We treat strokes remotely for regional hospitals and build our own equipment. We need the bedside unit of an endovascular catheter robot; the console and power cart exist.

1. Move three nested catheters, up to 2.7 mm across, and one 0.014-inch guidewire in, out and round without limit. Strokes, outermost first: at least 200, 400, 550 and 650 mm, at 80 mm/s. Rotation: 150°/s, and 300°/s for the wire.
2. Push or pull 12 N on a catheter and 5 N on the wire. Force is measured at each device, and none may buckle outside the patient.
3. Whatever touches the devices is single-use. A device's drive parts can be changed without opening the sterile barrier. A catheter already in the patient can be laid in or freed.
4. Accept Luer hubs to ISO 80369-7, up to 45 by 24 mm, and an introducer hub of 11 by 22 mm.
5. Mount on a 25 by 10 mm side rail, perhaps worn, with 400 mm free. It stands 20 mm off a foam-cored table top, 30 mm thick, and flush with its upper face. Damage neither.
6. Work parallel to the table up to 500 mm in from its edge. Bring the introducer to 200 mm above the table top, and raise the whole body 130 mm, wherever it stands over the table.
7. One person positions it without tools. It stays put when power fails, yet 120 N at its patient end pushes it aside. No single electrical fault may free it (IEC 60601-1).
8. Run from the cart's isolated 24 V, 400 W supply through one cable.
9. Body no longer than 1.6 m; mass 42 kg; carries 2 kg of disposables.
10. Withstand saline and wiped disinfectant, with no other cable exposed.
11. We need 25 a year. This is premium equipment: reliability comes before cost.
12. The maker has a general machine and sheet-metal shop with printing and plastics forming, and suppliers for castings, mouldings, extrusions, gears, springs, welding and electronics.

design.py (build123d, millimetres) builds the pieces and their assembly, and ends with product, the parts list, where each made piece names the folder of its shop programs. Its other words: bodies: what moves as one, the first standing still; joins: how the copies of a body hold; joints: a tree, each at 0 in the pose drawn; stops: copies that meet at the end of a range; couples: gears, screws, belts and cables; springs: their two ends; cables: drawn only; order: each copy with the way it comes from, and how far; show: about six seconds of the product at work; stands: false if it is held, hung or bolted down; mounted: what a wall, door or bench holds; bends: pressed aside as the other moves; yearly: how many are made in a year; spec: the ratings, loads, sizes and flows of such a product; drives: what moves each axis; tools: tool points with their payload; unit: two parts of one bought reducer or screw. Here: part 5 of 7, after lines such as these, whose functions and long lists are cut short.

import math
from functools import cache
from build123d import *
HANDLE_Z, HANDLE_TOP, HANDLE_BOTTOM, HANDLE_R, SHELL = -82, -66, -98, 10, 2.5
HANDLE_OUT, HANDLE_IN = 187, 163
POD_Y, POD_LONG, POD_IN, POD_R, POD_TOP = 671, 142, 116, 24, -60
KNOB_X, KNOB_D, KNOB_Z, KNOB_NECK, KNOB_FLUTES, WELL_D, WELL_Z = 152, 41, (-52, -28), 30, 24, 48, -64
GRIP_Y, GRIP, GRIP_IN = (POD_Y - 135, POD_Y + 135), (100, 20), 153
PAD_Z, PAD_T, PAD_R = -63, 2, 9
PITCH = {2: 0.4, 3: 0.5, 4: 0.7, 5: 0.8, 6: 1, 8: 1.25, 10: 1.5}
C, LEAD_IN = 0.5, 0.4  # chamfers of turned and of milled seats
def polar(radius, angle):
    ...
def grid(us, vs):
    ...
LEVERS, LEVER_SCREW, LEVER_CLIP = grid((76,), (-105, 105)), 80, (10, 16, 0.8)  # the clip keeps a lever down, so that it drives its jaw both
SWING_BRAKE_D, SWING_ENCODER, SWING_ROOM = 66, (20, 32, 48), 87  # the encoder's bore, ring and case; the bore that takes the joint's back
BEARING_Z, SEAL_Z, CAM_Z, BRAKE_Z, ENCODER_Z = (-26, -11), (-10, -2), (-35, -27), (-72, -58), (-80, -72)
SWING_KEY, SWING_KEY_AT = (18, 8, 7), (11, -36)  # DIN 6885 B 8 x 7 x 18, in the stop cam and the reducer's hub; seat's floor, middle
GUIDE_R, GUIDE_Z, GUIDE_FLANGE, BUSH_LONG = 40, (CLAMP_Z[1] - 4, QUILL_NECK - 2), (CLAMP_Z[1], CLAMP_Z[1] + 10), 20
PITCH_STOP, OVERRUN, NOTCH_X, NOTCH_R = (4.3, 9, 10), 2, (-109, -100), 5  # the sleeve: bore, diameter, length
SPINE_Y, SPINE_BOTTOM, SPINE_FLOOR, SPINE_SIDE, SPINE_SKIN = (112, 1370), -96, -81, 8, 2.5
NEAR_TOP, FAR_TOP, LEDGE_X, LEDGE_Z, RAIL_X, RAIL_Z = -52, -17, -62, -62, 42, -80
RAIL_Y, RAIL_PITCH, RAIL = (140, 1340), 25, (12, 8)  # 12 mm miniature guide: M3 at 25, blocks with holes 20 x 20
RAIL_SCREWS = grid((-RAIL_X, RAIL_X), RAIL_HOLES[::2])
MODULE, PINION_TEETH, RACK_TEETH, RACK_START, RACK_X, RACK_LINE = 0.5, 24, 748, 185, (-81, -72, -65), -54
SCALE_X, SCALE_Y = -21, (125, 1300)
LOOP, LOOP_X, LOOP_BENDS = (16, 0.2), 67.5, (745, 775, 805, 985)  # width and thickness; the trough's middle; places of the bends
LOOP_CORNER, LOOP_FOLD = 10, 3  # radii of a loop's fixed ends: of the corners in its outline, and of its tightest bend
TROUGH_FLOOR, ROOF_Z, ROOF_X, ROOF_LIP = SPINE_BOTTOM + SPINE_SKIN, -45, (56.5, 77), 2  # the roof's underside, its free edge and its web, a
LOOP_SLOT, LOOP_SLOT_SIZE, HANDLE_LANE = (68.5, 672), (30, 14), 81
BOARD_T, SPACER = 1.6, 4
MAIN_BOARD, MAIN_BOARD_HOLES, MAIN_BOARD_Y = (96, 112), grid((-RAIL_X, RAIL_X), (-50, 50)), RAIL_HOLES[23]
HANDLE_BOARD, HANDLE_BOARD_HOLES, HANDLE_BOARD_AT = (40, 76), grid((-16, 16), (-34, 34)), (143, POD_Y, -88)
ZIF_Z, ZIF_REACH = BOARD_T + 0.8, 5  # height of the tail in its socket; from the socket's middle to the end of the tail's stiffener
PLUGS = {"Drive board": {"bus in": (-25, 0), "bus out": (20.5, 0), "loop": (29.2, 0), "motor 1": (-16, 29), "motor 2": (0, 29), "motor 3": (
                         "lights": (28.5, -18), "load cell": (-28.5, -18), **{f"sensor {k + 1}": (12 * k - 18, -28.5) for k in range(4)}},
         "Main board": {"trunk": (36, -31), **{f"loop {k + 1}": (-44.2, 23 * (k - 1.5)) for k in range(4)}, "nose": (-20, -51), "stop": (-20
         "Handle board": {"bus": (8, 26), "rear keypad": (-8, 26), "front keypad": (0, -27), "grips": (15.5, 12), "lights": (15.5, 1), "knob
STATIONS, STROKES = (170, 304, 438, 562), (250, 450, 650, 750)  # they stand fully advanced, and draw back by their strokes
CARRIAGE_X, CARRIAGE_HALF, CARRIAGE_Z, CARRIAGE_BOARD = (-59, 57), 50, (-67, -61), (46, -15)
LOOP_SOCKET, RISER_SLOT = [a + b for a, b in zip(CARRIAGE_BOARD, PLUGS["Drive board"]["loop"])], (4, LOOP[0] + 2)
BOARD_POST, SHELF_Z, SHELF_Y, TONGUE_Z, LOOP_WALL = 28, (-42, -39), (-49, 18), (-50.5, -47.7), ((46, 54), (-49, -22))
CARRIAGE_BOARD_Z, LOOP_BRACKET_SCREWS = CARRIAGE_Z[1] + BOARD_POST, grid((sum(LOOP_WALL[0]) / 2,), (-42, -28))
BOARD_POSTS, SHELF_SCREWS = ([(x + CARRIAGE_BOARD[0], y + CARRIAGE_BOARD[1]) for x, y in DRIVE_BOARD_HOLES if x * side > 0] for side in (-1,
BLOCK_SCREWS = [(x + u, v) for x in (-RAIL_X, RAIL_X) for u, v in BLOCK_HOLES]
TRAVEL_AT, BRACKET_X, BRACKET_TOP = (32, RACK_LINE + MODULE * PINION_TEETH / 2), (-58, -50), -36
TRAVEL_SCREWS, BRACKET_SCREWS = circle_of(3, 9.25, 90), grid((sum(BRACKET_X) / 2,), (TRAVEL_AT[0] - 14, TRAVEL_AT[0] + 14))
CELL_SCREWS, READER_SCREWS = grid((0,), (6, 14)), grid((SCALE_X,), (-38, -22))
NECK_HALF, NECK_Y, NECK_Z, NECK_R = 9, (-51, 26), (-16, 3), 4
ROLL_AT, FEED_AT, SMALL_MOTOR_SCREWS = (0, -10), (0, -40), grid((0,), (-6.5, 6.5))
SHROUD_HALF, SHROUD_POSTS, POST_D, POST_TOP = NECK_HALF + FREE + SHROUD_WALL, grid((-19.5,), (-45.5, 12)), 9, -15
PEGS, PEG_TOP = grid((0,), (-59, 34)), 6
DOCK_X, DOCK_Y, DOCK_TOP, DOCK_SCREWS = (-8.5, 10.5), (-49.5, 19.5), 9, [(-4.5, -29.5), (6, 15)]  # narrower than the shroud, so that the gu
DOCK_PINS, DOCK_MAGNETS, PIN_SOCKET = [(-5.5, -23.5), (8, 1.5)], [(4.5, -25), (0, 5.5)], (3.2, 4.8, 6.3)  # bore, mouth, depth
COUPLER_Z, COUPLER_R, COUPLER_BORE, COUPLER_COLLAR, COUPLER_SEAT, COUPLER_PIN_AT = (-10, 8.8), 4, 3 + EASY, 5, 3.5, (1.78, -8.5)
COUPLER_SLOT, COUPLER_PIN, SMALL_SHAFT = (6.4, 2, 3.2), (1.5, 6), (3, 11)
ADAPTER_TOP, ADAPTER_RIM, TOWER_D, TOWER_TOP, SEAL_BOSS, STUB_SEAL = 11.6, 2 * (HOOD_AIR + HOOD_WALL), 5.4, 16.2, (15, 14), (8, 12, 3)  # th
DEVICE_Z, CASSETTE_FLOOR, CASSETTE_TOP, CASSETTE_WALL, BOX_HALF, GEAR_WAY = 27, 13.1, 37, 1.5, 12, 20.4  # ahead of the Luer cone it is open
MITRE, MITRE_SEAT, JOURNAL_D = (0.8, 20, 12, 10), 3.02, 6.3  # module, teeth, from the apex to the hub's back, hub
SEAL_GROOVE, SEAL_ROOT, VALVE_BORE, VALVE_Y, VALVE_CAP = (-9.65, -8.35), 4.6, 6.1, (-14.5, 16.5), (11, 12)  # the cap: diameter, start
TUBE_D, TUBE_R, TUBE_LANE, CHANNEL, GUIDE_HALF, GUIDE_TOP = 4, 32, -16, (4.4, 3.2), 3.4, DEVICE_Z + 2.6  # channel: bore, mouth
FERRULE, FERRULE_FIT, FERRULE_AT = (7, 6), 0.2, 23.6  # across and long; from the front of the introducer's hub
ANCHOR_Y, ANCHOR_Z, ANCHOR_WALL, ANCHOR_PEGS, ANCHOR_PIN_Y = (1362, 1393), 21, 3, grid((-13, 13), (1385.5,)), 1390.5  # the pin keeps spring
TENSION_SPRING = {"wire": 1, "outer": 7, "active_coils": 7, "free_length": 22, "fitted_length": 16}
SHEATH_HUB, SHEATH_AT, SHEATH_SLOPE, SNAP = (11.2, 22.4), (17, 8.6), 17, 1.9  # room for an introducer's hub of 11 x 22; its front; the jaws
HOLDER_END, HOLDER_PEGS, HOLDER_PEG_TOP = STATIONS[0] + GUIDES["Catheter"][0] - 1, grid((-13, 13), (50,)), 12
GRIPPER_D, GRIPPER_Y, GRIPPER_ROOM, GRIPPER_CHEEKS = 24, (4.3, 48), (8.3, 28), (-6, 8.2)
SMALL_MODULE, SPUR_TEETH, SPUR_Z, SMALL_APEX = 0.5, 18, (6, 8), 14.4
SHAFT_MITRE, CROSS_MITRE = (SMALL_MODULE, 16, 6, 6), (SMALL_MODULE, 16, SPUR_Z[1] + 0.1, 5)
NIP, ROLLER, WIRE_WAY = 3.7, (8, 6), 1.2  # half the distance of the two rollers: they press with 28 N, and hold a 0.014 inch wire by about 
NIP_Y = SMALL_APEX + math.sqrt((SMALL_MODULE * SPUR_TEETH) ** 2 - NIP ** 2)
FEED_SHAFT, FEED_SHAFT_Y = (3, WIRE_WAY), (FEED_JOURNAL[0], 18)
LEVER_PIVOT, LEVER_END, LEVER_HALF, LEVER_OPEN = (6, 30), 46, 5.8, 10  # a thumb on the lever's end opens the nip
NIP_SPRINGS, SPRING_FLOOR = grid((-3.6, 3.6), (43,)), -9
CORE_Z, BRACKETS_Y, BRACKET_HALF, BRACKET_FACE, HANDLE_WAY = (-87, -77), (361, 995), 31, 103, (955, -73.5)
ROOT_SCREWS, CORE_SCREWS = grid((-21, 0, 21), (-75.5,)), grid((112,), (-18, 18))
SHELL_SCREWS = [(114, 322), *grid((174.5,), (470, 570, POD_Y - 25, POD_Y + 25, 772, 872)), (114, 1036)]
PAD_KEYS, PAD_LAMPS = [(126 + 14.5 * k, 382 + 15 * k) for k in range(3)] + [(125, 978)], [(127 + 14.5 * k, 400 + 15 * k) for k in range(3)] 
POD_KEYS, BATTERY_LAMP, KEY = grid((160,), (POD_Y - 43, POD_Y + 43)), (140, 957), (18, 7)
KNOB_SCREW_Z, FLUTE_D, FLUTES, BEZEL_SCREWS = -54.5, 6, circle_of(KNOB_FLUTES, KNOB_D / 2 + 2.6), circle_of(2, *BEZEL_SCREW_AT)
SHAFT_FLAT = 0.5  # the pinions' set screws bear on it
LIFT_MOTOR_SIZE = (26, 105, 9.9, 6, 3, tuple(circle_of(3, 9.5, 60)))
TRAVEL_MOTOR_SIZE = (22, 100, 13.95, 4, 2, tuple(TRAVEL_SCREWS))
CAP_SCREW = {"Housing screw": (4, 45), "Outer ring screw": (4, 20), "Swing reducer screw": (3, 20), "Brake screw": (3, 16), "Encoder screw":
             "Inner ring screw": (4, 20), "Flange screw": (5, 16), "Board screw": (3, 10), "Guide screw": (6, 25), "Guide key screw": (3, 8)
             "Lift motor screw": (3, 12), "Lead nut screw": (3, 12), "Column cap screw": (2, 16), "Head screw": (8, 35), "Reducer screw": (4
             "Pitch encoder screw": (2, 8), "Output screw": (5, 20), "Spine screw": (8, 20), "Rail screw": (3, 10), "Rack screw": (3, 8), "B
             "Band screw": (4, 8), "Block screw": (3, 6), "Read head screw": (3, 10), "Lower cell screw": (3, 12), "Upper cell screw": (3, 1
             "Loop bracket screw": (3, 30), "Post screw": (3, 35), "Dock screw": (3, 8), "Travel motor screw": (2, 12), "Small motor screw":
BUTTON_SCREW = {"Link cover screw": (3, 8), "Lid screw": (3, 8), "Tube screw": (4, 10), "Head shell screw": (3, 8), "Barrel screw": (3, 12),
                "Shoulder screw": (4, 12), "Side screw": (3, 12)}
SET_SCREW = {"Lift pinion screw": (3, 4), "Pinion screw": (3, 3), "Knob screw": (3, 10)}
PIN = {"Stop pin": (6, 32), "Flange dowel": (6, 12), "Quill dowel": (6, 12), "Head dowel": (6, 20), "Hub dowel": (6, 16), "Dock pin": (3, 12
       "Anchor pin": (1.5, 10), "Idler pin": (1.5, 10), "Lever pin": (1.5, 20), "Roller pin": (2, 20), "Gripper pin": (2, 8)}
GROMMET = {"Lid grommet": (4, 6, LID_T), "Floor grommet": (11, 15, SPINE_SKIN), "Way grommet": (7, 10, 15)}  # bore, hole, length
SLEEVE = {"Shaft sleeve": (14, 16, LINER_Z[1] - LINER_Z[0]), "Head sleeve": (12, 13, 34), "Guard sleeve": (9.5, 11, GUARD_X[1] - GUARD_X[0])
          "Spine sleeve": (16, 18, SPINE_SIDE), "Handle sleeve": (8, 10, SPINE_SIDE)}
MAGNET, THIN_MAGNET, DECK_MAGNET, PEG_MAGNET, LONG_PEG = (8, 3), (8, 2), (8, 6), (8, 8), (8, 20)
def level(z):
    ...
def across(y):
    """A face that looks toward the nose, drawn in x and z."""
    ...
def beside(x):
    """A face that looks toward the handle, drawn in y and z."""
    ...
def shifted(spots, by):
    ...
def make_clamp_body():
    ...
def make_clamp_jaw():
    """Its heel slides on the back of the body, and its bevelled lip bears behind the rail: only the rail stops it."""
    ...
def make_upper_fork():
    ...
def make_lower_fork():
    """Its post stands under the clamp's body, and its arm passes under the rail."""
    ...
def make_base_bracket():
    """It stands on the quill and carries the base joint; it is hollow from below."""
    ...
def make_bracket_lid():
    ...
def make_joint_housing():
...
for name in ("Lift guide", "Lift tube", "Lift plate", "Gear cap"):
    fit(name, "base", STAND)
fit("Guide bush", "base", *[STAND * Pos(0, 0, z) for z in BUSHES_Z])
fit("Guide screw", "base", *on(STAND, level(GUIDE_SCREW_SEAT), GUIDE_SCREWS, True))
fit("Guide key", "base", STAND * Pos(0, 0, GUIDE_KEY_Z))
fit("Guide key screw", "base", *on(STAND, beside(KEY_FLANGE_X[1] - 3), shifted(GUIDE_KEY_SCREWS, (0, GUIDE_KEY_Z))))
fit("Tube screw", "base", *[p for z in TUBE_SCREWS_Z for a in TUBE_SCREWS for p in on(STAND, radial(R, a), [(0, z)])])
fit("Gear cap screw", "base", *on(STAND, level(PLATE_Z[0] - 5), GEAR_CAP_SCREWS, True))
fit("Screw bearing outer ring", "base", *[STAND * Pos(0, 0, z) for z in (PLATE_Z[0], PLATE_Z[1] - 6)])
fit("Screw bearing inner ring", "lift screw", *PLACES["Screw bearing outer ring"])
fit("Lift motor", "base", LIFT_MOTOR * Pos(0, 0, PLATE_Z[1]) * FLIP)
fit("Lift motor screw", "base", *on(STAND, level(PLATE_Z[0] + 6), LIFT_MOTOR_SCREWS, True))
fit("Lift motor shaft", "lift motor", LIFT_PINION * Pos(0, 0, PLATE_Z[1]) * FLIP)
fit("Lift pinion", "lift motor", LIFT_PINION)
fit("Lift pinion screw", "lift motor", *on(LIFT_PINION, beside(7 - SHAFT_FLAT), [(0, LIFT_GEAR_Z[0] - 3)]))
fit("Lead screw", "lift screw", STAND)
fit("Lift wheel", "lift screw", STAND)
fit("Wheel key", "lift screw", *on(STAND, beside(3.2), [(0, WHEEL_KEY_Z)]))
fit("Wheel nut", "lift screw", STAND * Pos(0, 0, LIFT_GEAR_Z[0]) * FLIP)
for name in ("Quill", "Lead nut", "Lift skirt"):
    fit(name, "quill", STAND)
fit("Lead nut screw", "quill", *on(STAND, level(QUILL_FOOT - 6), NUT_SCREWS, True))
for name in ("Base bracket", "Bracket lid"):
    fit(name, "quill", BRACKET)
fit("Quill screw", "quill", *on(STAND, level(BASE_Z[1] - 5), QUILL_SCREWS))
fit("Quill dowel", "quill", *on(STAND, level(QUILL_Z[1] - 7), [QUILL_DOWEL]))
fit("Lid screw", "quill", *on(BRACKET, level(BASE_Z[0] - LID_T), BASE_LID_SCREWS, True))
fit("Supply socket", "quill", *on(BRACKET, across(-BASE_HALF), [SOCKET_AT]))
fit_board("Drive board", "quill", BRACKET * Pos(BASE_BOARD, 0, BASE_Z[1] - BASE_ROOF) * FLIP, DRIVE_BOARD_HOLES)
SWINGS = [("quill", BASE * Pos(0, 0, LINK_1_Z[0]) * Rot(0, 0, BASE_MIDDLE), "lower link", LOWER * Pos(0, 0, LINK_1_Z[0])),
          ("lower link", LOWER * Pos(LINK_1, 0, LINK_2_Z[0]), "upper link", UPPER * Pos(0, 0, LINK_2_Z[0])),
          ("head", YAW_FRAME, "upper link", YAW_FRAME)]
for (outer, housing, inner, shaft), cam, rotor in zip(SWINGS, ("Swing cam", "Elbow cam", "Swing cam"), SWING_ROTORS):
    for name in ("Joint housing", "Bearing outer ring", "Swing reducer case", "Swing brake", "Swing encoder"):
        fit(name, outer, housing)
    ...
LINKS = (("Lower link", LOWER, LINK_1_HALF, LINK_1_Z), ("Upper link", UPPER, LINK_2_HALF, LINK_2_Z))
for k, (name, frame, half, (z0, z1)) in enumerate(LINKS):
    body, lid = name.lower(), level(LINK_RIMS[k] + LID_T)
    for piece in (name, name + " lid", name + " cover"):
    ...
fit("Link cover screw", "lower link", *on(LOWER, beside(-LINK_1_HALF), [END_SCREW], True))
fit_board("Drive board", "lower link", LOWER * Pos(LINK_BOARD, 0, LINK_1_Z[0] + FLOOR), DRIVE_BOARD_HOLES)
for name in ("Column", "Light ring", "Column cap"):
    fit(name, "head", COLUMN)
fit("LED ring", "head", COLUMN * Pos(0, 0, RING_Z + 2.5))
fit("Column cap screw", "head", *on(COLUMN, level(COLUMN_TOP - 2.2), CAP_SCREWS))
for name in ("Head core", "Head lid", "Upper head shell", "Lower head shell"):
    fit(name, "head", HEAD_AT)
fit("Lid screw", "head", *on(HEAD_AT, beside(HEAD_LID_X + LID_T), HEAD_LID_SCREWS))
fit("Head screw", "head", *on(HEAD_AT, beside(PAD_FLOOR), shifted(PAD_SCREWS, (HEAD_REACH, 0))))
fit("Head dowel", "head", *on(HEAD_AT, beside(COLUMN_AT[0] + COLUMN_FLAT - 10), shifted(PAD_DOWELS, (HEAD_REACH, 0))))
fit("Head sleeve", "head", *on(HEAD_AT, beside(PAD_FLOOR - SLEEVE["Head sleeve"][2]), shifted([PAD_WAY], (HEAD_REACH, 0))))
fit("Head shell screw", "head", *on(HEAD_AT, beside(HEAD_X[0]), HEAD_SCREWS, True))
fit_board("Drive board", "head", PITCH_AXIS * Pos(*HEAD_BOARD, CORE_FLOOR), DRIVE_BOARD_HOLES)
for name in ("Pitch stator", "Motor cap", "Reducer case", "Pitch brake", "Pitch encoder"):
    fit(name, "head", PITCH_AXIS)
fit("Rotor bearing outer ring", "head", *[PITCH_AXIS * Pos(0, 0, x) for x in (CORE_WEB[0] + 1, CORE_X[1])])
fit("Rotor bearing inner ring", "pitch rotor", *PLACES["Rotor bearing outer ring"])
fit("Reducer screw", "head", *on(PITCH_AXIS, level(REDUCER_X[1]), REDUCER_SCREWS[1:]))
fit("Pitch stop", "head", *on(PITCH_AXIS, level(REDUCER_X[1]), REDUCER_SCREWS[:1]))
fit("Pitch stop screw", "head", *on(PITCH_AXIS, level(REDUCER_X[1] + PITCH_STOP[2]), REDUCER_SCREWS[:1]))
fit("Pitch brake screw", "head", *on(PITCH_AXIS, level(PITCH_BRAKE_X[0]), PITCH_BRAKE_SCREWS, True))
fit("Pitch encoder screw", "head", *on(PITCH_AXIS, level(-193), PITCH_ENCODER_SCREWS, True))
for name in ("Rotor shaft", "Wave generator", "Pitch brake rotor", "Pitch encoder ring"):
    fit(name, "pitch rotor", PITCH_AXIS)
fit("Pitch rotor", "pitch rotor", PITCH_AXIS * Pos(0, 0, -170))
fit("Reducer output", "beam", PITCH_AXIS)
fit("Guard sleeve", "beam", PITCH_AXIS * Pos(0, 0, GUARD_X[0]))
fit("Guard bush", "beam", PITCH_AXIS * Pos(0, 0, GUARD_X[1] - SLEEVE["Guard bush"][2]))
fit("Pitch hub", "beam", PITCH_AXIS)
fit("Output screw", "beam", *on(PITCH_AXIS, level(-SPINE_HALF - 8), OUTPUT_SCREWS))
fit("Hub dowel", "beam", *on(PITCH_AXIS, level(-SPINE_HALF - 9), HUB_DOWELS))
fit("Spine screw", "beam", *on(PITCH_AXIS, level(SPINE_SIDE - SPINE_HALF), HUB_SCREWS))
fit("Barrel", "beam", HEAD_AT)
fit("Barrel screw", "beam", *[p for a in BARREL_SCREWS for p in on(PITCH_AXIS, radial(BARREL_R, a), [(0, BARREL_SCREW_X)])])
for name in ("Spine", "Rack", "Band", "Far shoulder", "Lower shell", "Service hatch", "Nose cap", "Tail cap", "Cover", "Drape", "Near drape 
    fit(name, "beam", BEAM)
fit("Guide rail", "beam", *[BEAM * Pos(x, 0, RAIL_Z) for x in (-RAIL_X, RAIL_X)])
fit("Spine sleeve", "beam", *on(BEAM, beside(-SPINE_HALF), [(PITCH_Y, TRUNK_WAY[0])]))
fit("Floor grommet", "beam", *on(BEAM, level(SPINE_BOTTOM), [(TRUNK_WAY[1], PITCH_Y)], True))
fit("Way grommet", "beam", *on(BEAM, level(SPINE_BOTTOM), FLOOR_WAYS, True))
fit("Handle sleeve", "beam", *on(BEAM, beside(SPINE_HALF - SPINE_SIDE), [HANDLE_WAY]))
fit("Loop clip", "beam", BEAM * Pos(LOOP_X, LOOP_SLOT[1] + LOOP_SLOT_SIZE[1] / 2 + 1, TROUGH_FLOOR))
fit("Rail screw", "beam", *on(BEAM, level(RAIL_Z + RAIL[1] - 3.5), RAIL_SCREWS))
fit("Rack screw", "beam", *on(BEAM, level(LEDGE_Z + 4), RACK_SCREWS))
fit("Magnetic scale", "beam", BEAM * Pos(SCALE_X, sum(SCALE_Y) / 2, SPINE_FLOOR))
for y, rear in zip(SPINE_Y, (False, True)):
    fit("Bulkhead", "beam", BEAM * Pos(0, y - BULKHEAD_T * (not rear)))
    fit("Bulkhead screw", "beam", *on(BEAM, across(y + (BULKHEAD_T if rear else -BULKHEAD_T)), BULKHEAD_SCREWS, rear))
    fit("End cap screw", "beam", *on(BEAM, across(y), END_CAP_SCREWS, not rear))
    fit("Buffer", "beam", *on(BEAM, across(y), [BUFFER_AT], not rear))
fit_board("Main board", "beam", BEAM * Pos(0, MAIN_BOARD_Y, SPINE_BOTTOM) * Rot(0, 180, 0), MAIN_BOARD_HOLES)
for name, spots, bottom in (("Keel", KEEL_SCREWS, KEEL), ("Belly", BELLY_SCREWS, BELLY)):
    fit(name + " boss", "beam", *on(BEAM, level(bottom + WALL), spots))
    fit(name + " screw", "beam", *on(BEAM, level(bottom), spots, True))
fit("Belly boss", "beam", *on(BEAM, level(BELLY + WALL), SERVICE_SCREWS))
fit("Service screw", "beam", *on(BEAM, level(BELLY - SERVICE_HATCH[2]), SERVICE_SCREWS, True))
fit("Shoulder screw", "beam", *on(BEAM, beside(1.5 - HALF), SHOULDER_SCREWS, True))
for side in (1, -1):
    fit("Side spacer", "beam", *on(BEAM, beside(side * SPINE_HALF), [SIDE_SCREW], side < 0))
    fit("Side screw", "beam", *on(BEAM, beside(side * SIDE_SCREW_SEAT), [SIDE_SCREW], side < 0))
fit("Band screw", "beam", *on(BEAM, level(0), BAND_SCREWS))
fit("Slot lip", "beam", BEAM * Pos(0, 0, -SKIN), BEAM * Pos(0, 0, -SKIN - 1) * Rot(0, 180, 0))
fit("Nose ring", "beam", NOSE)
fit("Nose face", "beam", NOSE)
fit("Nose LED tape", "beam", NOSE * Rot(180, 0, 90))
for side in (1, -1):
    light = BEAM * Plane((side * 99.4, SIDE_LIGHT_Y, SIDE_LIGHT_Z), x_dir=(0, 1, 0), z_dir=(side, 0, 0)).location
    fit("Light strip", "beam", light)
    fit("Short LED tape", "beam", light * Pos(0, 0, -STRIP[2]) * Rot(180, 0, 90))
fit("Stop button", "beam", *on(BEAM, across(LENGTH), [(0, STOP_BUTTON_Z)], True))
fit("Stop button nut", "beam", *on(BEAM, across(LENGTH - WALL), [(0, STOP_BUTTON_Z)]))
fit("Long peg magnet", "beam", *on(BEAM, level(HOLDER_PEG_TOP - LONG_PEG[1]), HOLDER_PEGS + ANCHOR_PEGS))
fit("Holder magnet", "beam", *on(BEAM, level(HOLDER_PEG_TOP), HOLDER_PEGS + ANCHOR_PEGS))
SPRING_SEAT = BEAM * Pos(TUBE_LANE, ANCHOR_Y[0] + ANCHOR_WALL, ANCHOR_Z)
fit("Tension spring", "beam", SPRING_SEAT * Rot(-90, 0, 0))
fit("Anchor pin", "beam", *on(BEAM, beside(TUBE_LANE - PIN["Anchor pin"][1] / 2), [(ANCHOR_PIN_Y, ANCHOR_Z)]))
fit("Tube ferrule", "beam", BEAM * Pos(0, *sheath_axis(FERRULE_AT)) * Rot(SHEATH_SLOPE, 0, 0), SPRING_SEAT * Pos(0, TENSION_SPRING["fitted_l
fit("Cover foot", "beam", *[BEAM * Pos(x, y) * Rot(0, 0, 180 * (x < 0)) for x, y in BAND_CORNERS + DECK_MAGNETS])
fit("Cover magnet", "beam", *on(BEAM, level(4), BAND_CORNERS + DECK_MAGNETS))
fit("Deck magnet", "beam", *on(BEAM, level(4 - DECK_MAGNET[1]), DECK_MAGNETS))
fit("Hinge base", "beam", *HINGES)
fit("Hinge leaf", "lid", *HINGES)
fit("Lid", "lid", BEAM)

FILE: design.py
# carriages
for n, (frame, station) in enumerate(zip(CARRIAGES, STATIONS), 1):
    body, wire = f"carriage {n}", n == len(STATIONS)
    kind = "Wire" if wire else "Catheter"
    for name in ("Carriage", "Motor bracket", "Loop bracket", "Load cell", "Read head", "Drive neck", "Neck shroud", "Dock", kind + " tube guide", kind + " adapter", kind + " cassette", kind + " cassette lid"):
        fit(name, body, frame)
    fit("Splayer", body, *[frame * Pos(0, y, DEVICE_Z) * (Location() if run > 0 else FLIP) for y, run in splayer_ends(kind)])
    fit("Guide block", body, *[frame * Pos(x, 0, RAIL_Z) for x in (-RAIL_X, RAIL_X)])
    fit("Block screw", body, *on(frame, level(CARRIAGE_Z[1] - 3), BLOCK_SCREWS))
    fit("Read head screw", body, *on(frame, level(CARRIAGE_Z[1]), READER_SCREWS))
    fit("Lower cell screw", body, *on(frame, level(CARRIAGE_Z[0]), CELL_SCREWS, True))
    fit("Upper cell screw", body, *on(frame, level(NECK_Z[0] + 7), CELL_SCREWS))
    fit("Bracket screw", body, *on(frame, level(BRACKET_TOP), BRACKET_SCREWS))
    fit("Shroud screw", body, *on(frame, level(POST_TOP), SHROUD_POSTS))
    fit("Peg magnet", body, *on(frame, level(PEG_TOP - PEG_MAGNET[1]), PEGS))
    fit("Guide magnet", body, *on(frame, level(PEG_TOP), PEGS))
    fit("Dock screw", body, *on(frame, level(DOCK_TOP - 3.2), DOCK_SCREWS))
    fit("Dock pin", body, *on(frame, level(NECK_Z[1]), DOCK_PINS))
    fit("Dock magnet", body, *on(frame, level(DOCK_TOP - 3), DOCK_MAGNETS))
    fit("Adapter magnet", body, *on(frame, level(DOCK_TOP), DOCK_MAGNETS))
    fit("Cassette magnet", body, *on(frame, level(DOCK_TOP + MAGNET[1]), DOCK_MAGNETS))
    fit("Drive board", body, frame * Pos(*CARRIAGE_BOARD, CARRIAGE_BOARD_Z))
    fit("Loop bracket screw", body, *on(frame, level(SHELF_Z[1]), LOOP_BRACKET_SCREWS))
    fit("Board post", body, *on(frame, level(CARRIAGE_Z[1]), BOARD_POSTS))
    fit("Post screw", body, *on(frame, level(CARRIAGE_BOARD_Z + BOARD_T), BOARD_POSTS))
    fit("Shelf screw", body, *on(frame, level(CARRIAGE_BOARD_Z + BOARD_T), SHELF_SCREWS))
    motor = frame * beside(BRACKET_X[1]).location * Pos(*TRAVEL_AT) * Rot(0, 180, 0)
    fit("Travel motor", body, motor)
    fit("Travel motor screw", body, *on(frame, beside(BRACKET_X[0]), shifted(TRAVEL_SCREWS, TRAVEL_AT), True))
    rolled = math.degrees((station + TRAVEL_AT[0] - RACK_START - math.pi * MODULE / 2) / (MODULE * PINION_TEETH / 2))
    pinion = frame * beside(RACK_X[1] + 0.5).location * Pos(*TRAVEL_AT) * Rot(0, 0, 90 - rolled % (360 / PINION_TEETH))
    fit("Travel motor shaft", f"pinion {n}", pinion * Pos(0, 0, BRACKET_X[1] - RACK_X[1] - 0.5) * FLIP)
    fit("Travel pinion", f"pinion {n}", pinion)
    fit("Pinion screw", f"pinion {n}", *on(pinion, beside(5 - SHAFT_FLAT), [(0, 9)]))
    for drive, at in [(f"roll drive {n}", ROLL_AT)] + [("feed drive", FEED_AT)] * wire:
        axis = frame * Pos(*at)
        fit("Small motor", body, axis * Pos(0, 0, NECK_Z[0]))
        fit("Small motor shaft", drive, axis * Pos(0, 0, NECK_Z[0]))
        fit("Small motor screw", body, *on(axis, level(NECK_Z[0] + 3), SMALL_MOTOR_SCREWS))
        fit("Coupler", drive, axis)
        fit("Coupler pin", drive, *on(axis, across(COUPLER_PIN[1] / 2), [COUPLER_PIN_AT]))
        fit("Coupler spring", drive, axis * Pos(0, 0, NECK_Z[0] + SMALL_SHAFT[1]))
        fit("Coupler seal", body, axis * Pos(0, 0, DOCK_TOP - 4.5))
        fit("Stub seal", body, axis * Pos(0, 0, DOCK_TOP + STUB_SEAL[2] + C) * FLIP)
        fit("Roll stub", drive, axis)
        fit("Drive mitre gear", drive, axis * Pos(0, 0, DEVICE_Z))
    fit("Spindle mitre gear", f"spindle {n}", frame * Pos(*ROLL_AT) * ALONG_DEVICE * Rot(0, 0, 180 / MITRE[1]))
    fit("Wire spindle" if wire else "Hub spindle", f"spindle {n}", frame * ALONG_DEVICE)
    if not wire:
        fit("Haemostatic valve", body, frame * ALONG_DEVICE)
        fit("Luer collar", f"spindle {n}", frame * ALONG_DEVICE)
        fit("Spindle seal", f"spindle {n}", frame * ALONG_DEVICE * Pos(0, 0, sum(SEAL_GROOVE) / 2))

# wire drive; the cross frames look up
GRIPPER = CARRIAGES[-1] * ALONG_DEVICE
CROSS_GEAR, FEED_ROLLER, IDLER, NIP_HINGE = on(GRIPPER, across(0), [(0, SMALL_APEX), (-NIP, NIP_Y), (NIP, NIP_Y), LEVER_PIVOT])
SPUR_HEADING = math.degrees(math.atan2(SMALL_APEX - NIP_Y, -NIP))
fit("Wire gripper", "spindle 4", GRIPPER)
fit("Gripper pin", "spindle 4", CROSS_GEAR * Pos(0, 0, 1 - GRIPPER_D / 2))
fit("Lever pin", "spindle 4", NIP_HINGE * Pos(0, 0, -PIN["Lever pin"][1] / 2))
fit("Nip spring", "spindle 4", *on(GRIPPER, beside(SPRING_FLOOR), NIP_SPRINGS))
fit("Feed shaft", "feed shaft", GRIPPER * Pos(0, 0, FEED_SHAFT_Y[0]))
fit("Feed mitre gear", "feed shaft", GRIPPER * Pos(0, 0, FEED_AT[1]) * FLIP * Rot(0, 0, 180 / MITRE[1]))
fit("Shaft mitre gear", "feed shaft", GRIPPER * Pos(0, 0, SMALL_APEX) * Rot(0, 0, 180 / SHAFT_MITRE[1]))
fit("Cross mitre gear", "cross gear", CROSS_GEAR)
fit("Cross spur gear", "cross gear", CROSS_GEAR * FLIP * Rot(0, 0, SPUR_HEADING))
fit("Roller gear", "feed roller", FEED_ROLLER * FLIP * Rot(0, 0, SPUR_HEADING + 180 / SPUR_TEETH))
fit("Feed roller", "feed roller", FEED_ROLLER * Pos(0, 0, -ROLLER[1] / 2))
fit("Roller pin", "feed roller", FEED_ROLLER * Pos(0, 0, -PIN["Roller pin"][1] / 2))
fit("Nip lever", "nip lever", GRIPPER)
fit("Idler pin", "nip lever", IDLER * Pos(0, 0, -PIN["Idler pin"][1] / 2))
fit("Idle roller", "feed idler", IDLER * Pos(0, 0, -ROLLER[1] / 2))

# handle
HANDLE_SHELLS = [f"{section} {side} shell" for side in ("upper", "lower") for section in ("Front", "Pod", "Rear")]
for name in ("Handle core", "Handle light", "Front keypad", "Rear keypad", *HANDLE_SHELLS):
    fit(name, "beam", BEAM)
for y in BRACKETS_Y:
    fit("Handle bracket", "beam", BEAM * Pos(0, y))
    fit("Handle root screw", "beam", *on(BEAM * Pos(0, y), beside(BRACKET_FACE - 6.2), ROOT_SCREWS))
    fit("Handle core screw", "beam", *on(BEAM * Pos(0, y), level(CORE_Z[1]), CORE_SCREWS))
fit("Handle shell screw", "beam", *on(BEAM, level(HANDLE_BOTTOM + 8), SHELL_SCREWS, True))
fit("Handle LED tape", "beam", BEAM * beside(HANDLE_OUT - 5.8).location * Pos(POD_Y, HANDLE_Z) * Rot(0, 0, 90))
fit("Handle board", "beam", BEAM * Pos(*HANDLE_BOARD_AT))
fit("Handle board screw", "beam", *on(PLACES["Handle board"][0], level(BOARD_T), HANDLE_BOARD_HOLES))
fit("Grip switch", "beam", *on(BEAM, beside(GRIP_IN), grid(GRIP_Y, (HANDLE_Z,)), True))
COLOURS = ("Green", "Red", "Blue", "Blue")
for colour, key_at, lamp_at in zip(COLOURS, on(BEAM, level(PAD_Z), PAD_KEYS), on(BEAM, level(PAD_Z), PAD_LAMPS)):
    fit(colour + " key", "beam", key_at)
    fit(colour + " key lens", "beam", key_at)
    fit(colour + " lamp", "beam", lamp_at)
fit("Battery lamp", "beam", *on(BEAM, level(PAD_Z), [BATTERY_LAMP]))
fit("Pod key", "beam", *on(BEAM, level(PAD_Z), POD_KEYS))
fit("Pod key lens", "beam", *PLACES["Pod key"])
KNOB = BEAM * Pos(KNOB_X, POD_Y)
fit("Knob encoder", "beam", KNOB)
fit("Knob bezel", "beam", KNOB * Pos(0, 0, WELL_Z))
fit("Bezel screw", "beam", *on(KNOB, level(WELL_Z + 1), BEZEL_SCREWS))
fit("Encoder nut", "beam", KNOB * Pos(0, 0, WELL_Z + 1))
fit("Knob shaft", "knob", KNOB * Pos(0, 0, WELL_Z - 7.4))
fit("Knob", "knob", KNOB)
fit("Knob cap", "knob", KNOB * Pos(0, 0, KNOB_Z[1] - 2))
fit("Knob screw", "knob", *on(KNOB, beside(13), [(0, KNOB_SCREW_Z)]))


MANY = {name: [f"{name}-{k + 1}" for k in range(len(places))] for name, places in PLACES.items()}
FRONT, REAR, NEAR, FAR, ABOVE, BELOW = (0, -1, 0), (0, 1, 0), (1, 0, 0), (-1, 0, 0), (0, 0, 1), (0, 0, -1)


def copies(name, body=None):
    return [c for c in MANY[name] if not body or c in BODIES[body]]


def share(name, k, of):
    """The copies that belong to the k-th of several like units."""
    each = len(MANY[name]) // of
    return MANY[name][k * each:(k + 1) * each]


def point(frame, *at):
    return [round(v, 3) for v in (frame * Pos(*at)).position]


def way(frame, along=ABOVE, size=1):
    return [round(size * v, 4) for v in (frame * Pos(*along)).position - frame.position]


def place_of(copy):
    name, number = copy.rsplit("-", 1)
    return PLACES[name][int(number) - 1]


def put(what, side=None, travel=40):
    what = [c for w in ([what] if isinstance(what, str) else what) for c in MANY.get(w, [w])]
    return {"put": what, "from": list(side), "travel": travel} if side else {"put": what}


def drive_in(what, travel=30):
    """Screws, pins and the like come in along their own axis: one step for each direction."""
    steps = {}
    for copy in put(what)["put"]:
        steps.setdefault(tuple(way(place_of(copy))), []).append(copy)
    return [put(group, side, travel) for side, group in steps.items()]


def group(name, *steps):
    return {"group": name, "steps": list(steps)}


def joined(how, *pairs):
    """Each copy of the first with its own copy of the second."""
    lists = [(put(a)["put"], put(b)["put"]) for a, b in pairs]
    return [[copy, seats[k * len(seats) // len(first)], how] for first, seats in lists for k, copy in enumerate(first)]


def made(material, finish, folder=None, **more):
    return {"folder": folder, "material": material, "finish": finish, **more}


def bought(name, material, finish, grams, *threads, **more):
    return {"bought": name, "material": material, "finish": finish, "grams": grams, **({"threads": [t for ts in threads for t in ts]} if threads else {}), **more}


def thread(size, zs, spots=((0, 0),), male=False, pitch=None):
    return [{"male": male, "d": size, "pitch": pitch or PITCH[size], "from": [*spot, zs[0]], "to": [*spot, zs[1]]} for spot in spots]


def cable(d, *legs, bend=None):
    """Straight runs between corners, joined by bends of three diameters or more; a leg is body, frame, corners. A corner may end in a radius of its own."""
    corners = [(body, Vector(point(frame, *at[:3]))) for body, frame, *spots in legs for at in spots]
    radii = [at[3] if len(at) > 3 else bend or 3 * d for _, _, *spots in legs for at in spots]
    runs = [(b - a).normalized() for (_, a), (_, b) in zip(corners, corners[1:])]
    through = [(*corners[0], runs[0])]
    for (body, corner), radius, before, after in zip(corners[1:], radii[1:], runs, runs[1:]):
        tangent = radius * math.tan(math.radians(before.get_angle(after)) / 2)
        through += [(body, corner - before * tangent, before), (body, corner + after * tangent, after)]
    through.append((*corners[-1], runs[-1]))
    kept = [p for p, last in zip(through, [None, *through]) if not last or (p[1] - last[1]).dot(p[2]) > 0.5]
    return {"d": d, "finish": "black rubber", "through": [[body, [round(v, 2) for v in at], [round(v, 3) for v in run]] for body, at, run in kept]}


def swing_joint_steps(k):
    housing, shaft = SWINGS[k][1], SWINGS[k][3]
    out, back, one = way(housing), way(housing, BELOW), lambda *names: [c for name in names for c in share(name, k, 3)]
    return group(f"swing joint {k + 1}", put(one("Joint housing")), *drive_in(one("Stop pin"), 40), put(one("Bearing outer ring", "Bearing inner ring"), out),
                 *drive_in(one("Outer ring screw")), put(one("Joint shaft"), out, 85), *drive_in(one("Inner ring screw")), put(one("Joint seal"), out), *drive_in(one("Flange dowel")),
                 put(one("Brake key"), back, 60), put(STOP_CAMS[k], back, 60), put(one("Swing reducer case", "Swing reducer output", "Swing wave generator"), back, 50),
                 *drive_in(one("Swing reducer screw")), put(one("Swing brake", "Swing brake rotor"), back),
                 *drive_in(one("Brake screw"), 40), put(one("Encoder ring"), back), put(one("Swing encoder"), back), *drive_in(one("Encoder screw")), put(one("Shaft sleeve"), out, 90))


def board_steps(copy, k):
    """The k-th board on its spacers."""
    return [*drive_in(share("Board spacer", k, 4), 60), *drive_in(copy, 60), *drive_in(share("Board screw", k, 4), 60)]


def joint_on(k, side):
    return [put(f"@swing joint {k + 1}", side, 60), *drive_in(share("Housing screw", k, 3), 50)]


def lid_steps(k):
    """The leads are threaded and plugged before a link's lid goes on."""
    name, body, tape = LINKS[k][0], LINKS[k][0].lower(), MANY["Short LED tape"][k]
    return [group(body + " lid", put(name + " lid"), put([MANY["Lid grommet"][k], tape], ABOVE)), put(f"@{body} lid", ABOVE, 20), *drive_in(copies("Lid screw", body), 15),
            group(body + " cover", put(name + " cover"), put(MANY["Light strip"][k], ABOVE)), put(f"@{body} cover", ABOVE, 110), *drive_in(copies("Link cover screw", body))]

def carriage_steps(n):
    body = f"carriage {n}"
    own = lambda *names: [c for name in names for b in (body, f"pinion {n}", f"roll drive {n}", *["feed drive"] * (n == 4)) for c in copies(name, b)]
    motors = [put(pair, BELOW, 20) for pair in zip(own("Small motor"), own("Small motor shaft"))]
    couplers = [step for coupler, coil, pin in zip(own("Coupler"), own("Coupler spring"), own("Coupler pin"))
                for step in (group(coupler.lower(), put(coupler), put(coil, BELOW), *drive_in(pin)), put("@" + coupler.lower(), ABOVE))]
    return [group(f"neck {n}", put(own("Drive neck")), *motors, *drive_in(own("Small motor screw")), *couplers),
            group(f"travel drive {n}", put(own("Motor bracket")), put(own("Travel motor", "Travel motor shaft"), NEAR), *drive_in(own("Travel motor screw")), put(own("Travel pinion"), FAR), *drive_in(own("Pinion screw"))),
            group(f"shroud {n}", put(own("Neck shroud")), put(own("Peg magnet"), ABOVE)),
            group(body, put(own("Carriage")), put(own("Read head"), BELOW), *drive_in(own("Read head screw")), put(own("Load cell"), ABOVE), *drive_in(own("Lower cell screw")),
                  put(f"@travel drive {n}", ABOVE, 60), *drive_in(own("Bracket screw")), put(f"@neck {n}", ABOVE, 70), *drive_in(own("Upper cell screw")),
                  put(f"@shroud {n}", ABOVE, 75), *drive_in(own("Shroud screw"), 60)),
            {"put": ["@" + body], "path": [way(BEAM, ABOVE, 13), way(BEAM, FAR, 1), way(BEAM, ABOVE, 80)]}, *drive_in(own("Block screw"), 80),
            {"put": own("Loop bracket"), "path": [way(BEAM, FAR, 21), way(BEAM, ABOVE, 70)]}, *drive_in(own("Loop bracket screw"), 60),
            *drive_in(own("Board post"), 60), *drive_in(own("Drive board"), 60), *drive_in(own("Post screw", "Shelf screw"), 60)]


def wire_drive_steps():
    return [group("small gears", put("Cross mitre gear"), put("Cross spur gear", BELOW), put("Shaft mitre gear", FRONT)),
            group("nip lever", put("Nip lever"), put("Idle roller", FAR, 15), put("Idler pin", ABOVE)),
            group("gripper", put("Wire gripper"), put("@small gears", FAR, 20), put("Gripper pin", BELOW, 15), put(["Roller gear", "Feed roller"], FAR, 20), put("Roller pin", ABOVE),
                  put("Nip spring", NEAR), put("@nip lever", NEAR), put("Lever pin", ABOVE))]


def dock_steps(n):
    own = lambda *names: [c for name in names for c in copies(name, f"carriage {n}")]
    return [group(f"dock {n}", put(own("Dock")), put(own("Dock pin", "Dock magnet", "Coupler seal"), ABOVE)), put(f"@dock {n}", ABOVE), *drive_in(own("Dock screw"))]


def cassette_steps(n):
    body, kind = f"carriage {n}", "Wire" if n == 4 else "Catheter"
    own = lambda *names: [c for name in names for b in (body, f"spindle {n}", f"roll drive {n}", *["feed drive"] * (n == 4)) for c in copies(name, b)]
    spindle = [put(own("Wire spindle" if n == 4 else "Hub spindle")), put(own("Spindle mitre gear"), REAR)]
    if n == 4:
        spindle += [put("@gripper", REAR), put("Feed shaft", FRONT, 80), put("Feed mitre gear", FRONT)]
    else:
        spindle += [put(own("Luer collar"), FRONT), put(own("Spindle seal"), REAR), put(own("Haemostatic valve"), REAR)]
    return [group(f"tube guide {n}", put(own(kind + " tube guide")), put(own("Guide magnet"), BELOW), put(own("Splayer"), ABOVE)), put(f"@tube guide {n}", ABOVE),
            group(f"adapter {n}", put(own(kind + " adapter")), put(own("Adapter magnet", "Stub seal"), BELOW), put(own("Roll stub"), BELOW), put(own("Drive mitre gear"), ABOVE)), put(f"@adapter {n}", ABOVE),
            *wire_drive_steps() * (n == 4), group(f"spindle {n}", *spindle),
            group(f"cassette {n}", put(own(kind + " cassette")), put(own("Cassette magnet"), BELOW), put(f"@spindle {n}", ABOVE), put(own(kind + " cassette lid"), ABOVE)),
            put(f"@cassette {n}", ABOVE)]


def plug(board, name, rise, out=False):
    """The leg of a cable that comes down into a board's socket, or out of it."""
    spot, body = PLUGS[board.rsplit("-", 1)[0]][name], next(body for body, members in BODIES.items() if board in members)
    return body, place_of(board), *[(*spot, BOARD_T + rise), (*spot, BOARD_T)][::-1 if out else 1]


def carriage_cables(n):
    body, frame, board = f"carriage {n}", CARRIAGES[n - 1], f"Drive board-{3 + n}"
    layer, bend = (len(STATIONS) - n) * (LOOP[1] + 0.05), LOOP_BENDS[n - 1]  # the last carriage's loop lies outermost
    start, (socket_x, y) = PLUGS["Main board"][f"loop {n}"], LOOP_SOCKET
    floor, under, down = TROUGH_FLOOR + 0.2 + layer, TONGUE_Z[0] - 0.2 - layer, MAIN_Z + BOARD_T - ZIF_Z - layer
    shelf, seat, through, riser = SHELF_Z[1] + 0.2, CARRIAGE_BOARD_Z + ZIF_Z, LOOP_SLOT[1] - layer, LOOP_WALL[0][1] + 0.2
    radius, wrap, motor_end = (under - floor) / 2, (seat - shelf) / 2, BRACKET_X[1] + TRAVEL_MOTOR_SIZE[1]
    lead = lambda d, name, z, *corners: cable(d, (body, frame, *[(*at, z)[:3] for at in corners]), plug(board, name, z - CARRIAGE_BOARD_Z - BOARD_T))
    on_motor = lambda back: ((motor_end - back, TRAVEL_AT[0], TRAVEL_AT[1] + TRAVEL_MOTOR_SIZE[0] / 2), (motor_end - back, TRAVEL_AT[0]))
    return [cable(LOOP[1], ("beam", place_of("Main board-1"), (*start, ZIF_Z)),
                  ("beam", BEAM, (LOOP_X, MAIN_BOARD_Y + start[1], down, LOOP_CORNER), (LOOP_X, through, down), (LOOP_X, through, floor), (LOOP_X, bend, floor, radius), (LOOP_X, bend, under, radius)),
                  (body, frame, (LOOP_X, y, under, LOOP_CORNER), (riser, y, under), (riser, y, shelf), *[(socket_x + ZIF_REACH + wrap, y, z, wrap) for z in (shelf, seat)], (socket_x, y, seat)), bend=LOOP_FOLD),
            lead(3, "motor 3", -16, *on_motor(18)), lead(1.5, "brake 1", -21, *on_motor(11)), lead(1.5, "sensor 4", -13, *on_motor(4)),
            lead(1.5, "sensor 1", -19, (ROLL_AT[0] + 8, ROLL_AT[1]), (16, ROLL_AT[1])), lead(2, "motor 1", -22, (ROLL_AT[0] + 8, ROLL_AT[1]), (16, ROLL_AT[1])),
            *[lead(1.5, "sensor 3", -19, (FEED_AT[0] + 8, FEED_AT[1]), (30, FEED_AT[1])), lead(2, "motor 2", -22, (FEED_AT[0] + 8, FEED_AT[1]), (40, FEED_AT[1]))] * (n == 4),
            lead(1.5, "load cell", -24, (7, 10), (12, 10)), lead(1.5, "sensor 2", -20, (SCALE_X + 6, -25, -73), (-9, -25, -73), (-9, -25), (22, -25))]


def guide_tube():
    """From the sheath holder through each carriage's guide to the anchor on the tail cap."""
    through = [["beam", point(BEAM, 0, *at), [0, *polar(1, slope)]] for at, slope in ((sheath_axis(FERRULE_AT), SHEATH_SLOPE), (sheath_axis(FERRULE_AT + FERRULE[1]), SHEATH_SLOPE), ((HOLDER_END - 1, DEVICE_Z), 0))]
    for n, frame in enumerate(CARRIAGES, 1):
        way = tube_way("Wire" if n == len(STATIONS) else "Catheter")
        through += [[f"carriage {n}", point(frame, x, y, DEVICE_Z), [*polar(1, 90 + heading), 0]] for x, y, heading in way]
    return {"d": TUBE_D, "finish": "white plastic", "through": through + [["beam", point(SPRING_SEAT, 0, y), list(REAR)] for y in (-ANCHOR_WALL, TENSION_SPRING["fitted_length"] + FERRULE[1])]}


FEET = range(1, len(MANY["Cover foot"]) + 1)
STOP_CAMS, STAGES = ("Swing cam-1", "Elbow cam-1", "Swing cam-2"), range(1, len(STATIONS) + 1)
MAIN_Z = SPINE_BOTTOM - SPACER - BOARD_T
UNDER_BLOCKS = [copy for copy, (_, y) in zip(MANY["Rail screw"], RAIL_SCREWS) if min(abs(y - station) for station in STATIONS) < RAIL_PITCH + 1]

if __name__ == "__main__":
    assembly = Compound(children=[
        *[at * make_clamp_body() for at in PLACES["Clamp body"]],  # Clamp body
        *[at * make_table_rail() for at in PLACES["Table rail"]],  # Table rail
        *[at * make_table_top() for at in PLACES["Table top"]],  # Table top
        *[at * make_upper_fork() for at in PLACES["Upper fork"]],  # Upper fork
        *[at * make_lower_fork() for at in PLACES["Lower fork"]],  # Lower fork
        *[at * make_cap_screw(*CAP_SCREW["Fork screw"]) for at in PLACES["Fork screw"]],  # Fork screw
        *[at * make_thrust_screw() for at in PLACES["Thrust screw"]],  # Thrust screw
        *[at * make_clamp_jaw() for at in PLACES["Clamp jaw"]],  # Clamp jaw
        *[at * make_socket() for at in PLACES["Supply socket"]],  # Supply socket
        *[at * make_clamp_lever() for at in PLACES["Clamp lever"]],  # Clamp lever
        *[at * make_ring(*LEVER_CLIP) for at in PLACES["Lever clip"]],  # Lever clip
        *[at * make_lock_nut(10, 16, 8.4, 11.4) for at in PLACES["Jaw nut"]],  # Jaw nut
        *[at * make_base_bracket() for at in PLACES["Base bracket"]],  # Base bracket
        *[at * make_bracket_lid() for at in PLACES["Bracket lid"]],  # Bracket lid
        *[at * make_lift_skirt() for at in PLACES["Lift skirt"]],  # Lift skirt
        *[at * make_cap_screw(*CAP_SCREW["Quill screw"]) for at in PLACES["Quill screw"]],  # Quill screw
        *[at * make_pin(*PIN["Quill dowel"]) for at in PLACES["Quill dowel"]],  # Quill dowel
        *[at * make_button_screw(*BUTTON_SCREW["Lid screw"]) for at in PLACES["Lid screw"]],  # Lid screw
        *[at * make_joint_housing() for at in PLACES["Joint housing"]],  # Joint housing
        *[at * make_bearing_outer() for at in PLACES["Bearing outer ring"]],  # Bearing outer ring
        *[at * make_swing_reducer_case() for at in PLACES["Swing reducer case"]],  # Swing reducer case
        *[at * make_swing_reducer_output() for at in PLACES["Swing reducer output"]],  # Swing reducer output
        *[at * make_swing_wave_generator() for at in PLACES["Swing wave generator"]],  # Swing wave generator
        *[at * make_cap_screw(*CAP_SCREW["Swing reducer screw"]) for at in PLACES["Swing reducer screw"]],  # Swing reducer screw
        *[at * make_swing_brake() for at in PLACES["Swing brake"]],  # Swing brake
        *[at * make_swing_encoder() for at in PLACES["Swing encoder"]],  # Swing encoder
        *[at * make_joint_shaft() for at in PLACES["Joint shaft"]],  # Joint shaft
        *[at * make_bearing_inner() for at in PLACES["Bearing inner ring"]],  # Bearing inner ring
        *[at * make_swing_brake_rotor() for at in PLACES["Swing brake rotor"]],  # Swing brake rotor
        *[at * make_swing_cam() for at in PLACES["Swing cam"]],  # Swing cam
        *[at * make_cap_screw(*CAP_SCREW["Housing screw"]) for at in PLACES["Housing screw"]],  # Housing screw
        *[at * make_cap_screw(*CAP_SCREW["Outer ring screw"]) for at in PLACES["Outer ring screw"]],  # Outer ring screw
        *[at * make_cap_screw(*CAP_SCREW["Brake screw"]) for at in PLACES["Brake screw"]],  # Brake screw
        *[at * make_cap_screw(*CAP_SCREW["Encoder screw"]) for at in PLACES["Encoder screw"]],  # Encoder screw
        *[at * make_lip_seal(75, 95, 8) for at in PLACES["Joint seal"]],  # Joint seal
        *[at * make_pin(*PIN["Stop pin"]) for at in PLACES["Stop pin"]],  # Stop pin
        *[at * make_cap_screw(*CAP_SCREW["Inner ring screw"]) for at in PLACES["Inner ring screw"]],  # Inner ring screw
        *[at * make_cap_screw(*CAP_SCREW["Flange screw"]) for at in PLACES["Flange screw"]],  # Flange screw
        *[at * make_pin(*PIN["Flange dowel"]) for at in PLACES["Flange dowel"]],  # Flange dowel
        *[at * make_bar(SWING_KEY[1], SWING_KEY[0], SWING_KEY[2]) for at in PLACES["Brake key"]],  # Brake key
        *[at * make_sleeve(*SLEEVE["Shaft sleeve"]) for at in PLACES["Shaft sleeve"]],  # Shaft sleeve
        *[at * make_ring(*SWING_ENCODER[:2], ENCODER_Z[1] - ENCODER_Z[0] - C) for at in PLACES["Encoder ring"]],  # Encoder ring
        *[at * make_elbow_cam() for at in PLACES["Elbow cam"]],  # Elbow cam
        *[at * make_lower_link() for at in PLACES["Lower link"]],  # Lower link
        *[at * make_lower_link_lid() for at in PLACES["Lower link lid"]],  # Lower link lid
        *[at * make_lower_link_cover() for at in PLACES["Lower link cover"]],  # Lower link cover
        *[at * make_drive_board() for at in PLACES["Drive board"]],  # Drive board
        *[at * make_ring(3.2, 6, SPACER) for at in PLACES["Board spacer"]],  # Board spacer
        *[at * make_cap_screw(*CAP_SCREW["Board screw"]) for at in PLACES["Board screw"]],  # Board screw
        *[at * make_light_strip() for at in PLACES["Light strip"]],  # Light strip
        *[at * make_bar(5, 50, 2) for at in PLACES["Short LED tape"]],  # Short LED tape
        *[at * make_button_screw(*BUTTON_SCREW["Link cover screw"]) for at in PLACES["Link cover screw"]],  # Link cover screw
        *[at * make_upper_link() for at in PLACES["Upper link"]],  # Upper link
        *[at * make_upper_link_lid() for at in PLACES["Upper link lid"]],  # Upper link lid
        *[at * make_upper_link_cover() for at in PLACES["Upper link cover"]],  # Upper link cover
        *[at * make_lift_guide() for at in PLACES["Lift guide"]],  # Lift guide
        *[at * make_lift_tube() for at in PLACES["Lift tube"]],  # Lift tube
        *[at * make_lift_plate() for at in PLACES["Lift plate"]],  # Lift plate
        *[at * make_gear_cap() for at in PLACES["Gear cap"]],  # Gear cap
        *[at * make_ring(55, 60.08, BUSH_LONG) for at in PLACES["Guide bush"]],  # Guide bush

        *[at * make_cap_screw(*CAP_SCREW["Guide screw"]) for at in PLACES["Guide screw"]],  # Guide screw
        *[at * make_grommet(*GROMMET["Lid grommet"]) for at in PLACES["Lid grommet"]],  # Lid grommet
        *[at * make_guide_key() for at in PLACES["Guide key"]],  # Guide key
        *[at * make_cap_screw(*CAP_SCREW["Guide key screw"]) for at in PLACES["Guide key screw"]],  # Guide key screw
        *[at * make_button_screw(*BUTTON_SCREW["Tube screw"]) for at in PLACES["Tube screw"]],  # Tube screw
        *[at * make_cap_screw(*CAP_SCREW["Gear cap screw"]) for at in PLACES["Gear cap screw"]],  # Gear cap screw
        *[at * make_ring(14.3, 22, 6) for at in PLACES["Screw bearing outer ring"]],  # Screw bearing outer ring
        *[at * make_ring(10, 13.8, 6) for at in PLACES["Screw bearing inner ring"]],  # Screw bearing inner ring
        *[at * make_gearmotor(*LIFT_MOTOR_SIZE) for at in PLACES["Lift motor"]],  # Lift motor
        *[at * make_cap_screw(*CAP_SCREW["Lift motor screw"]) for at in PLACES["Lift motor screw"]],  # Lift motor screw
        *[at * make_motor_shaft(6, 27, SHAFT_FLAT) for at in PLACES["Lift motor shaft"]],  # Lift motor shaft
        *[at * make_lift_pinion() for at in PLACES["Lift pinion"]],  # Lift pinion
        *[at * make_set_screw(*SET_SCREW["Lift pinion screw"]) for at in PLACES["Lift pinion screw"]],  # Lift pinion screw
        *[at * make_lead_screw() for at in PLACES["Lead screw"]],  # Lead screw
        *[at * make_lift_wheel() for at in PLACES["Lift wheel"]],  # Lift wheel
        *[at * make_wheel_key() for at in PLACES["Wheel key"]],  # Wheel key
        *[at * make_lock_nut(8, 13, 6.8, 9.2) for at in PLACES["Wheel nut"]],  # Wheel nut
        *[at * make_quill() for at in PLACES["Quill"]],  # Quill
        *[at * make_lead_nut() for at in PLACES["Lead nut"]],  # Lead nut
        *[at * make_cap_screw(*CAP_SCREW["Lead nut screw"]) for at in PLACES["Lead nut screw"]],  # Lead nut screw
        *[at * make_column() for at in PLACES["Column"]],  # Column
        *[at * make_light_ring() for at in PLACES["Light ring"]],  # Light ring
        *[at * make_column_cap() for at in PLACES["Column cap"]],  # Column cap
        *[at * make_ring(70, 74, 7) for at in PLACES["LED ring"]],  # LED ring
        *[at * make_cap_screw(*CAP_SCREW["Column cap screw"]) for at in PLACES["Column cap screw"]],  # Column cap screw
        *[at * make_head_core() for at in PLACES["Head core"]],  # Head core
        *[at * make_head_lid() for at in PLACES["Head lid"]],  # Head lid
        *[at * make_upper_head_shell() for at in PLACES["Upper head shell"]],  # Upper head shell
        *[at * make_lower_head_shell() for at in PLACES["Lower head shell"]],  # Lower head shell
        *[at * make_cap_screw(*CAP_SCREW["Head screw"]) for at in PLACES["Head screw"]],  # Head screw
        *[at * make_pin(*PIN["Head dowel"]) for at in PLACES["Head dowel"]],  # Head dowel
        *[at * make_sleeve(*SLEEVE["Head sleeve"]) for at in PLACES["Head sleeve"]],  # Head sleeve
        *[at * make_button_screw(*BUTTON_SCREW["Head shell screw"]) for at in PLACES["Head shell screw"]],  # Head shell screw
        *[at * make_pitch_stator() for at in PLACES["Pitch stator"]],  # Pitch stator
        *[at * make_motor_cap() for at in PLACES["Motor cap"]],  # Motor cap
        *[at * make_reducer_case() for at in PLACES["Reducer case"]],  # Reducer case
        *[at * make_pitch_brake() for at in PLACES["Pitch brake"]],  # Pitch brake
        *[at * make_pitch_encoder() for at in PLACES["Pitch encoder"]],  # Pitch encoder
        *[at * make_ring(20.3, 26, 5) for at in PLACES["Rotor bearing outer ring"]],  # Rotor bearing outer ring
        *[at * make_ring(17, 19.9, 5) for at in PLACES["Rotor bearing inner ring"]],  # Rotor bearing inner ring
        *[at * make_cap_screw(*CAP_SCREW["Reducer screw"]) for at in PLACES["Reducer screw"]],  # Reducer screw
        *[at * make_ring(*PITCH_STOP) for at in PLACES["Pitch stop"]],  # Pitch stop
        *[at * make_cap_screw(*CAP_SCREW["Pitch stop screw"]) for at in PLACES["Pitch stop screw"]],  # Pitch stop screw
        *[at * make_cap_screw(*CAP_SCREW["Pitch brake screw"]) for at in PLACES["Pitch brake screw"]],  # Pitch brake screw
        *[at * make_cap_screw(*CAP_SCREW["Pitch encoder screw"]) for at in PLACES["Pitch encoder screw"]],  # Pitch encoder screw
        *[at * make_rotor_shaft() for at in PLACES["Rotor shaft"]],  # Rotor shaft
        *[at * make_wave_generator() for at in PLACES["Wave generator"]],  # Wave generator
        *[at * make_pitch_brake_rotor() for at in PLACES["Pitch brake rotor"]],  # Pitch brake rotor
        *[at * make_pitch_encoder_ring() for at in PLACES["Pitch encoder ring"]],  # Pitch encoder ring
        *[at * make_ring(24, 33, 13) for at in PLACES["Pitch rotor"]],  # Pitch rotor
        *[at * make_reducer_output() for at in PLACES["Reducer output"]],  # Reducer output
        *[at * make_sleeve(*SLEEVE["Guard sleeve"]) for at in PLACES["Guard sleeve"]],  # Guard sleeve
        *[at * make_sleeve(*SLEEVE["Guard bush"]) for at in PLACES["Guard bush"]],  # Guard bush
        *[at * make_pitch_hub() for at in PLACES["Pitch hub"]],  # Pitch hub
        *[at * make_cap_screw(*CAP_SCREW["Output screw"]) for at in PLACES["Output screw"]],  # Output screw
        *[at * make_pin(*PIN["Hub dowel"]) for at in PLACES["Hub dowel"]],  # Hub dowel
        *[at * make_cap_screw(*CAP_SCREW["Spine screw"]) for at in PLACES["Spine screw"]],  # Spine screw
        *[at * make_barrel() for at in PLACES["Barrel"]],  # Barrel
        *[at * make_button_screw(*BUTTON_SCREW["Barrel screw"]) for at in PLACES["Barrel screw"]],  # Barrel screw
        *[at * make_spine() for at in PLACES["Spine"]],  # Spine
        *[at * make_rack() for at in PLACES["Rack"]],  # Rack
        *[at * make_band() for at in PLACES["Band"]],  # Band
        *[at * make_far_shoulder() for at in PLACES["Far shoulder"]],  # Far shoulder
        *[at * make_lower_shell() for at in PLACES["Lower shell"]],  # Lower shell
        *[at * make_service_hatch() for at in PLACES["Service hatch"]],  # Service hatch
        *[at * make_nose_cap() for at in PLACES["Nose cap"]],  # Nose cap
        *[at * make_tail_cap() for at in PLACES["Tail cap"]],  # Tail cap
        *[at * make_cover() for at in PLACES["Cover"]],  # Cover
        *[at * make_sheath_holder() for at in PLACES["Sheath holder"]],  # Sheath holder
        *[at * make_tube_anchor() for at in PLACES["Tube anchor"]],  # Tube anchor
        *[at * make_tube_ferrule() for at in PLACES["Tube ferrule"]],  # Tube ferrule
        *[at * make_tension_spring() for at in PLACES["Tension spring"]],  # Tension spring
        *[at * make_pin(*PIN["Anchor pin"]) for at in PLACES["Anchor pin"]],  # Anchor pin
        *[at * make_drape() for at in PLACES["Drape"]],  # Drape
        *[at * make_drape_lip(1) for at in PLACES["Near drape lip"]],  # Near drape lip
        *[at * make_drape_lip(-1) for at in PLACES["Far drape lip"]],  # Far drape lip
        *[at * make_ring(0, *LONG_PEG) for at in PLACES["Long peg magnet"]],  # Long peg magnet
        *[at * make_guide_rail() for at in PLACES["Guide rail"]],  # Guide rail
        *[at * make_sleeve(*SLEEVE["Spine sleeve"]) for at in PLACES["Spine sleeve"]],  # Spine sleeve
        *[at * make_grommet(*GROMMET["Floor grommet"]) for at in PLACES["Floor grommet"]],  # Floor grommet
        *[at * make_grommet(*GROMMET["Way grommet"]) for at in PLACES["Way grommet"]],  # Way grommet
        *[at * make_sleeve(*SLEEVE["Handle sleeve"]) for at in PLACES["Handle sleeve"]],  # Handle sleeve
        *[at * make_loop_clip() for at in PLACES["Loop clip"]],  # Loop clip
        *[at * make_cap_screw(*CAP_SCREW["Rail screw"]) for at in PLACES["Rail screw"]],  # Rail screw
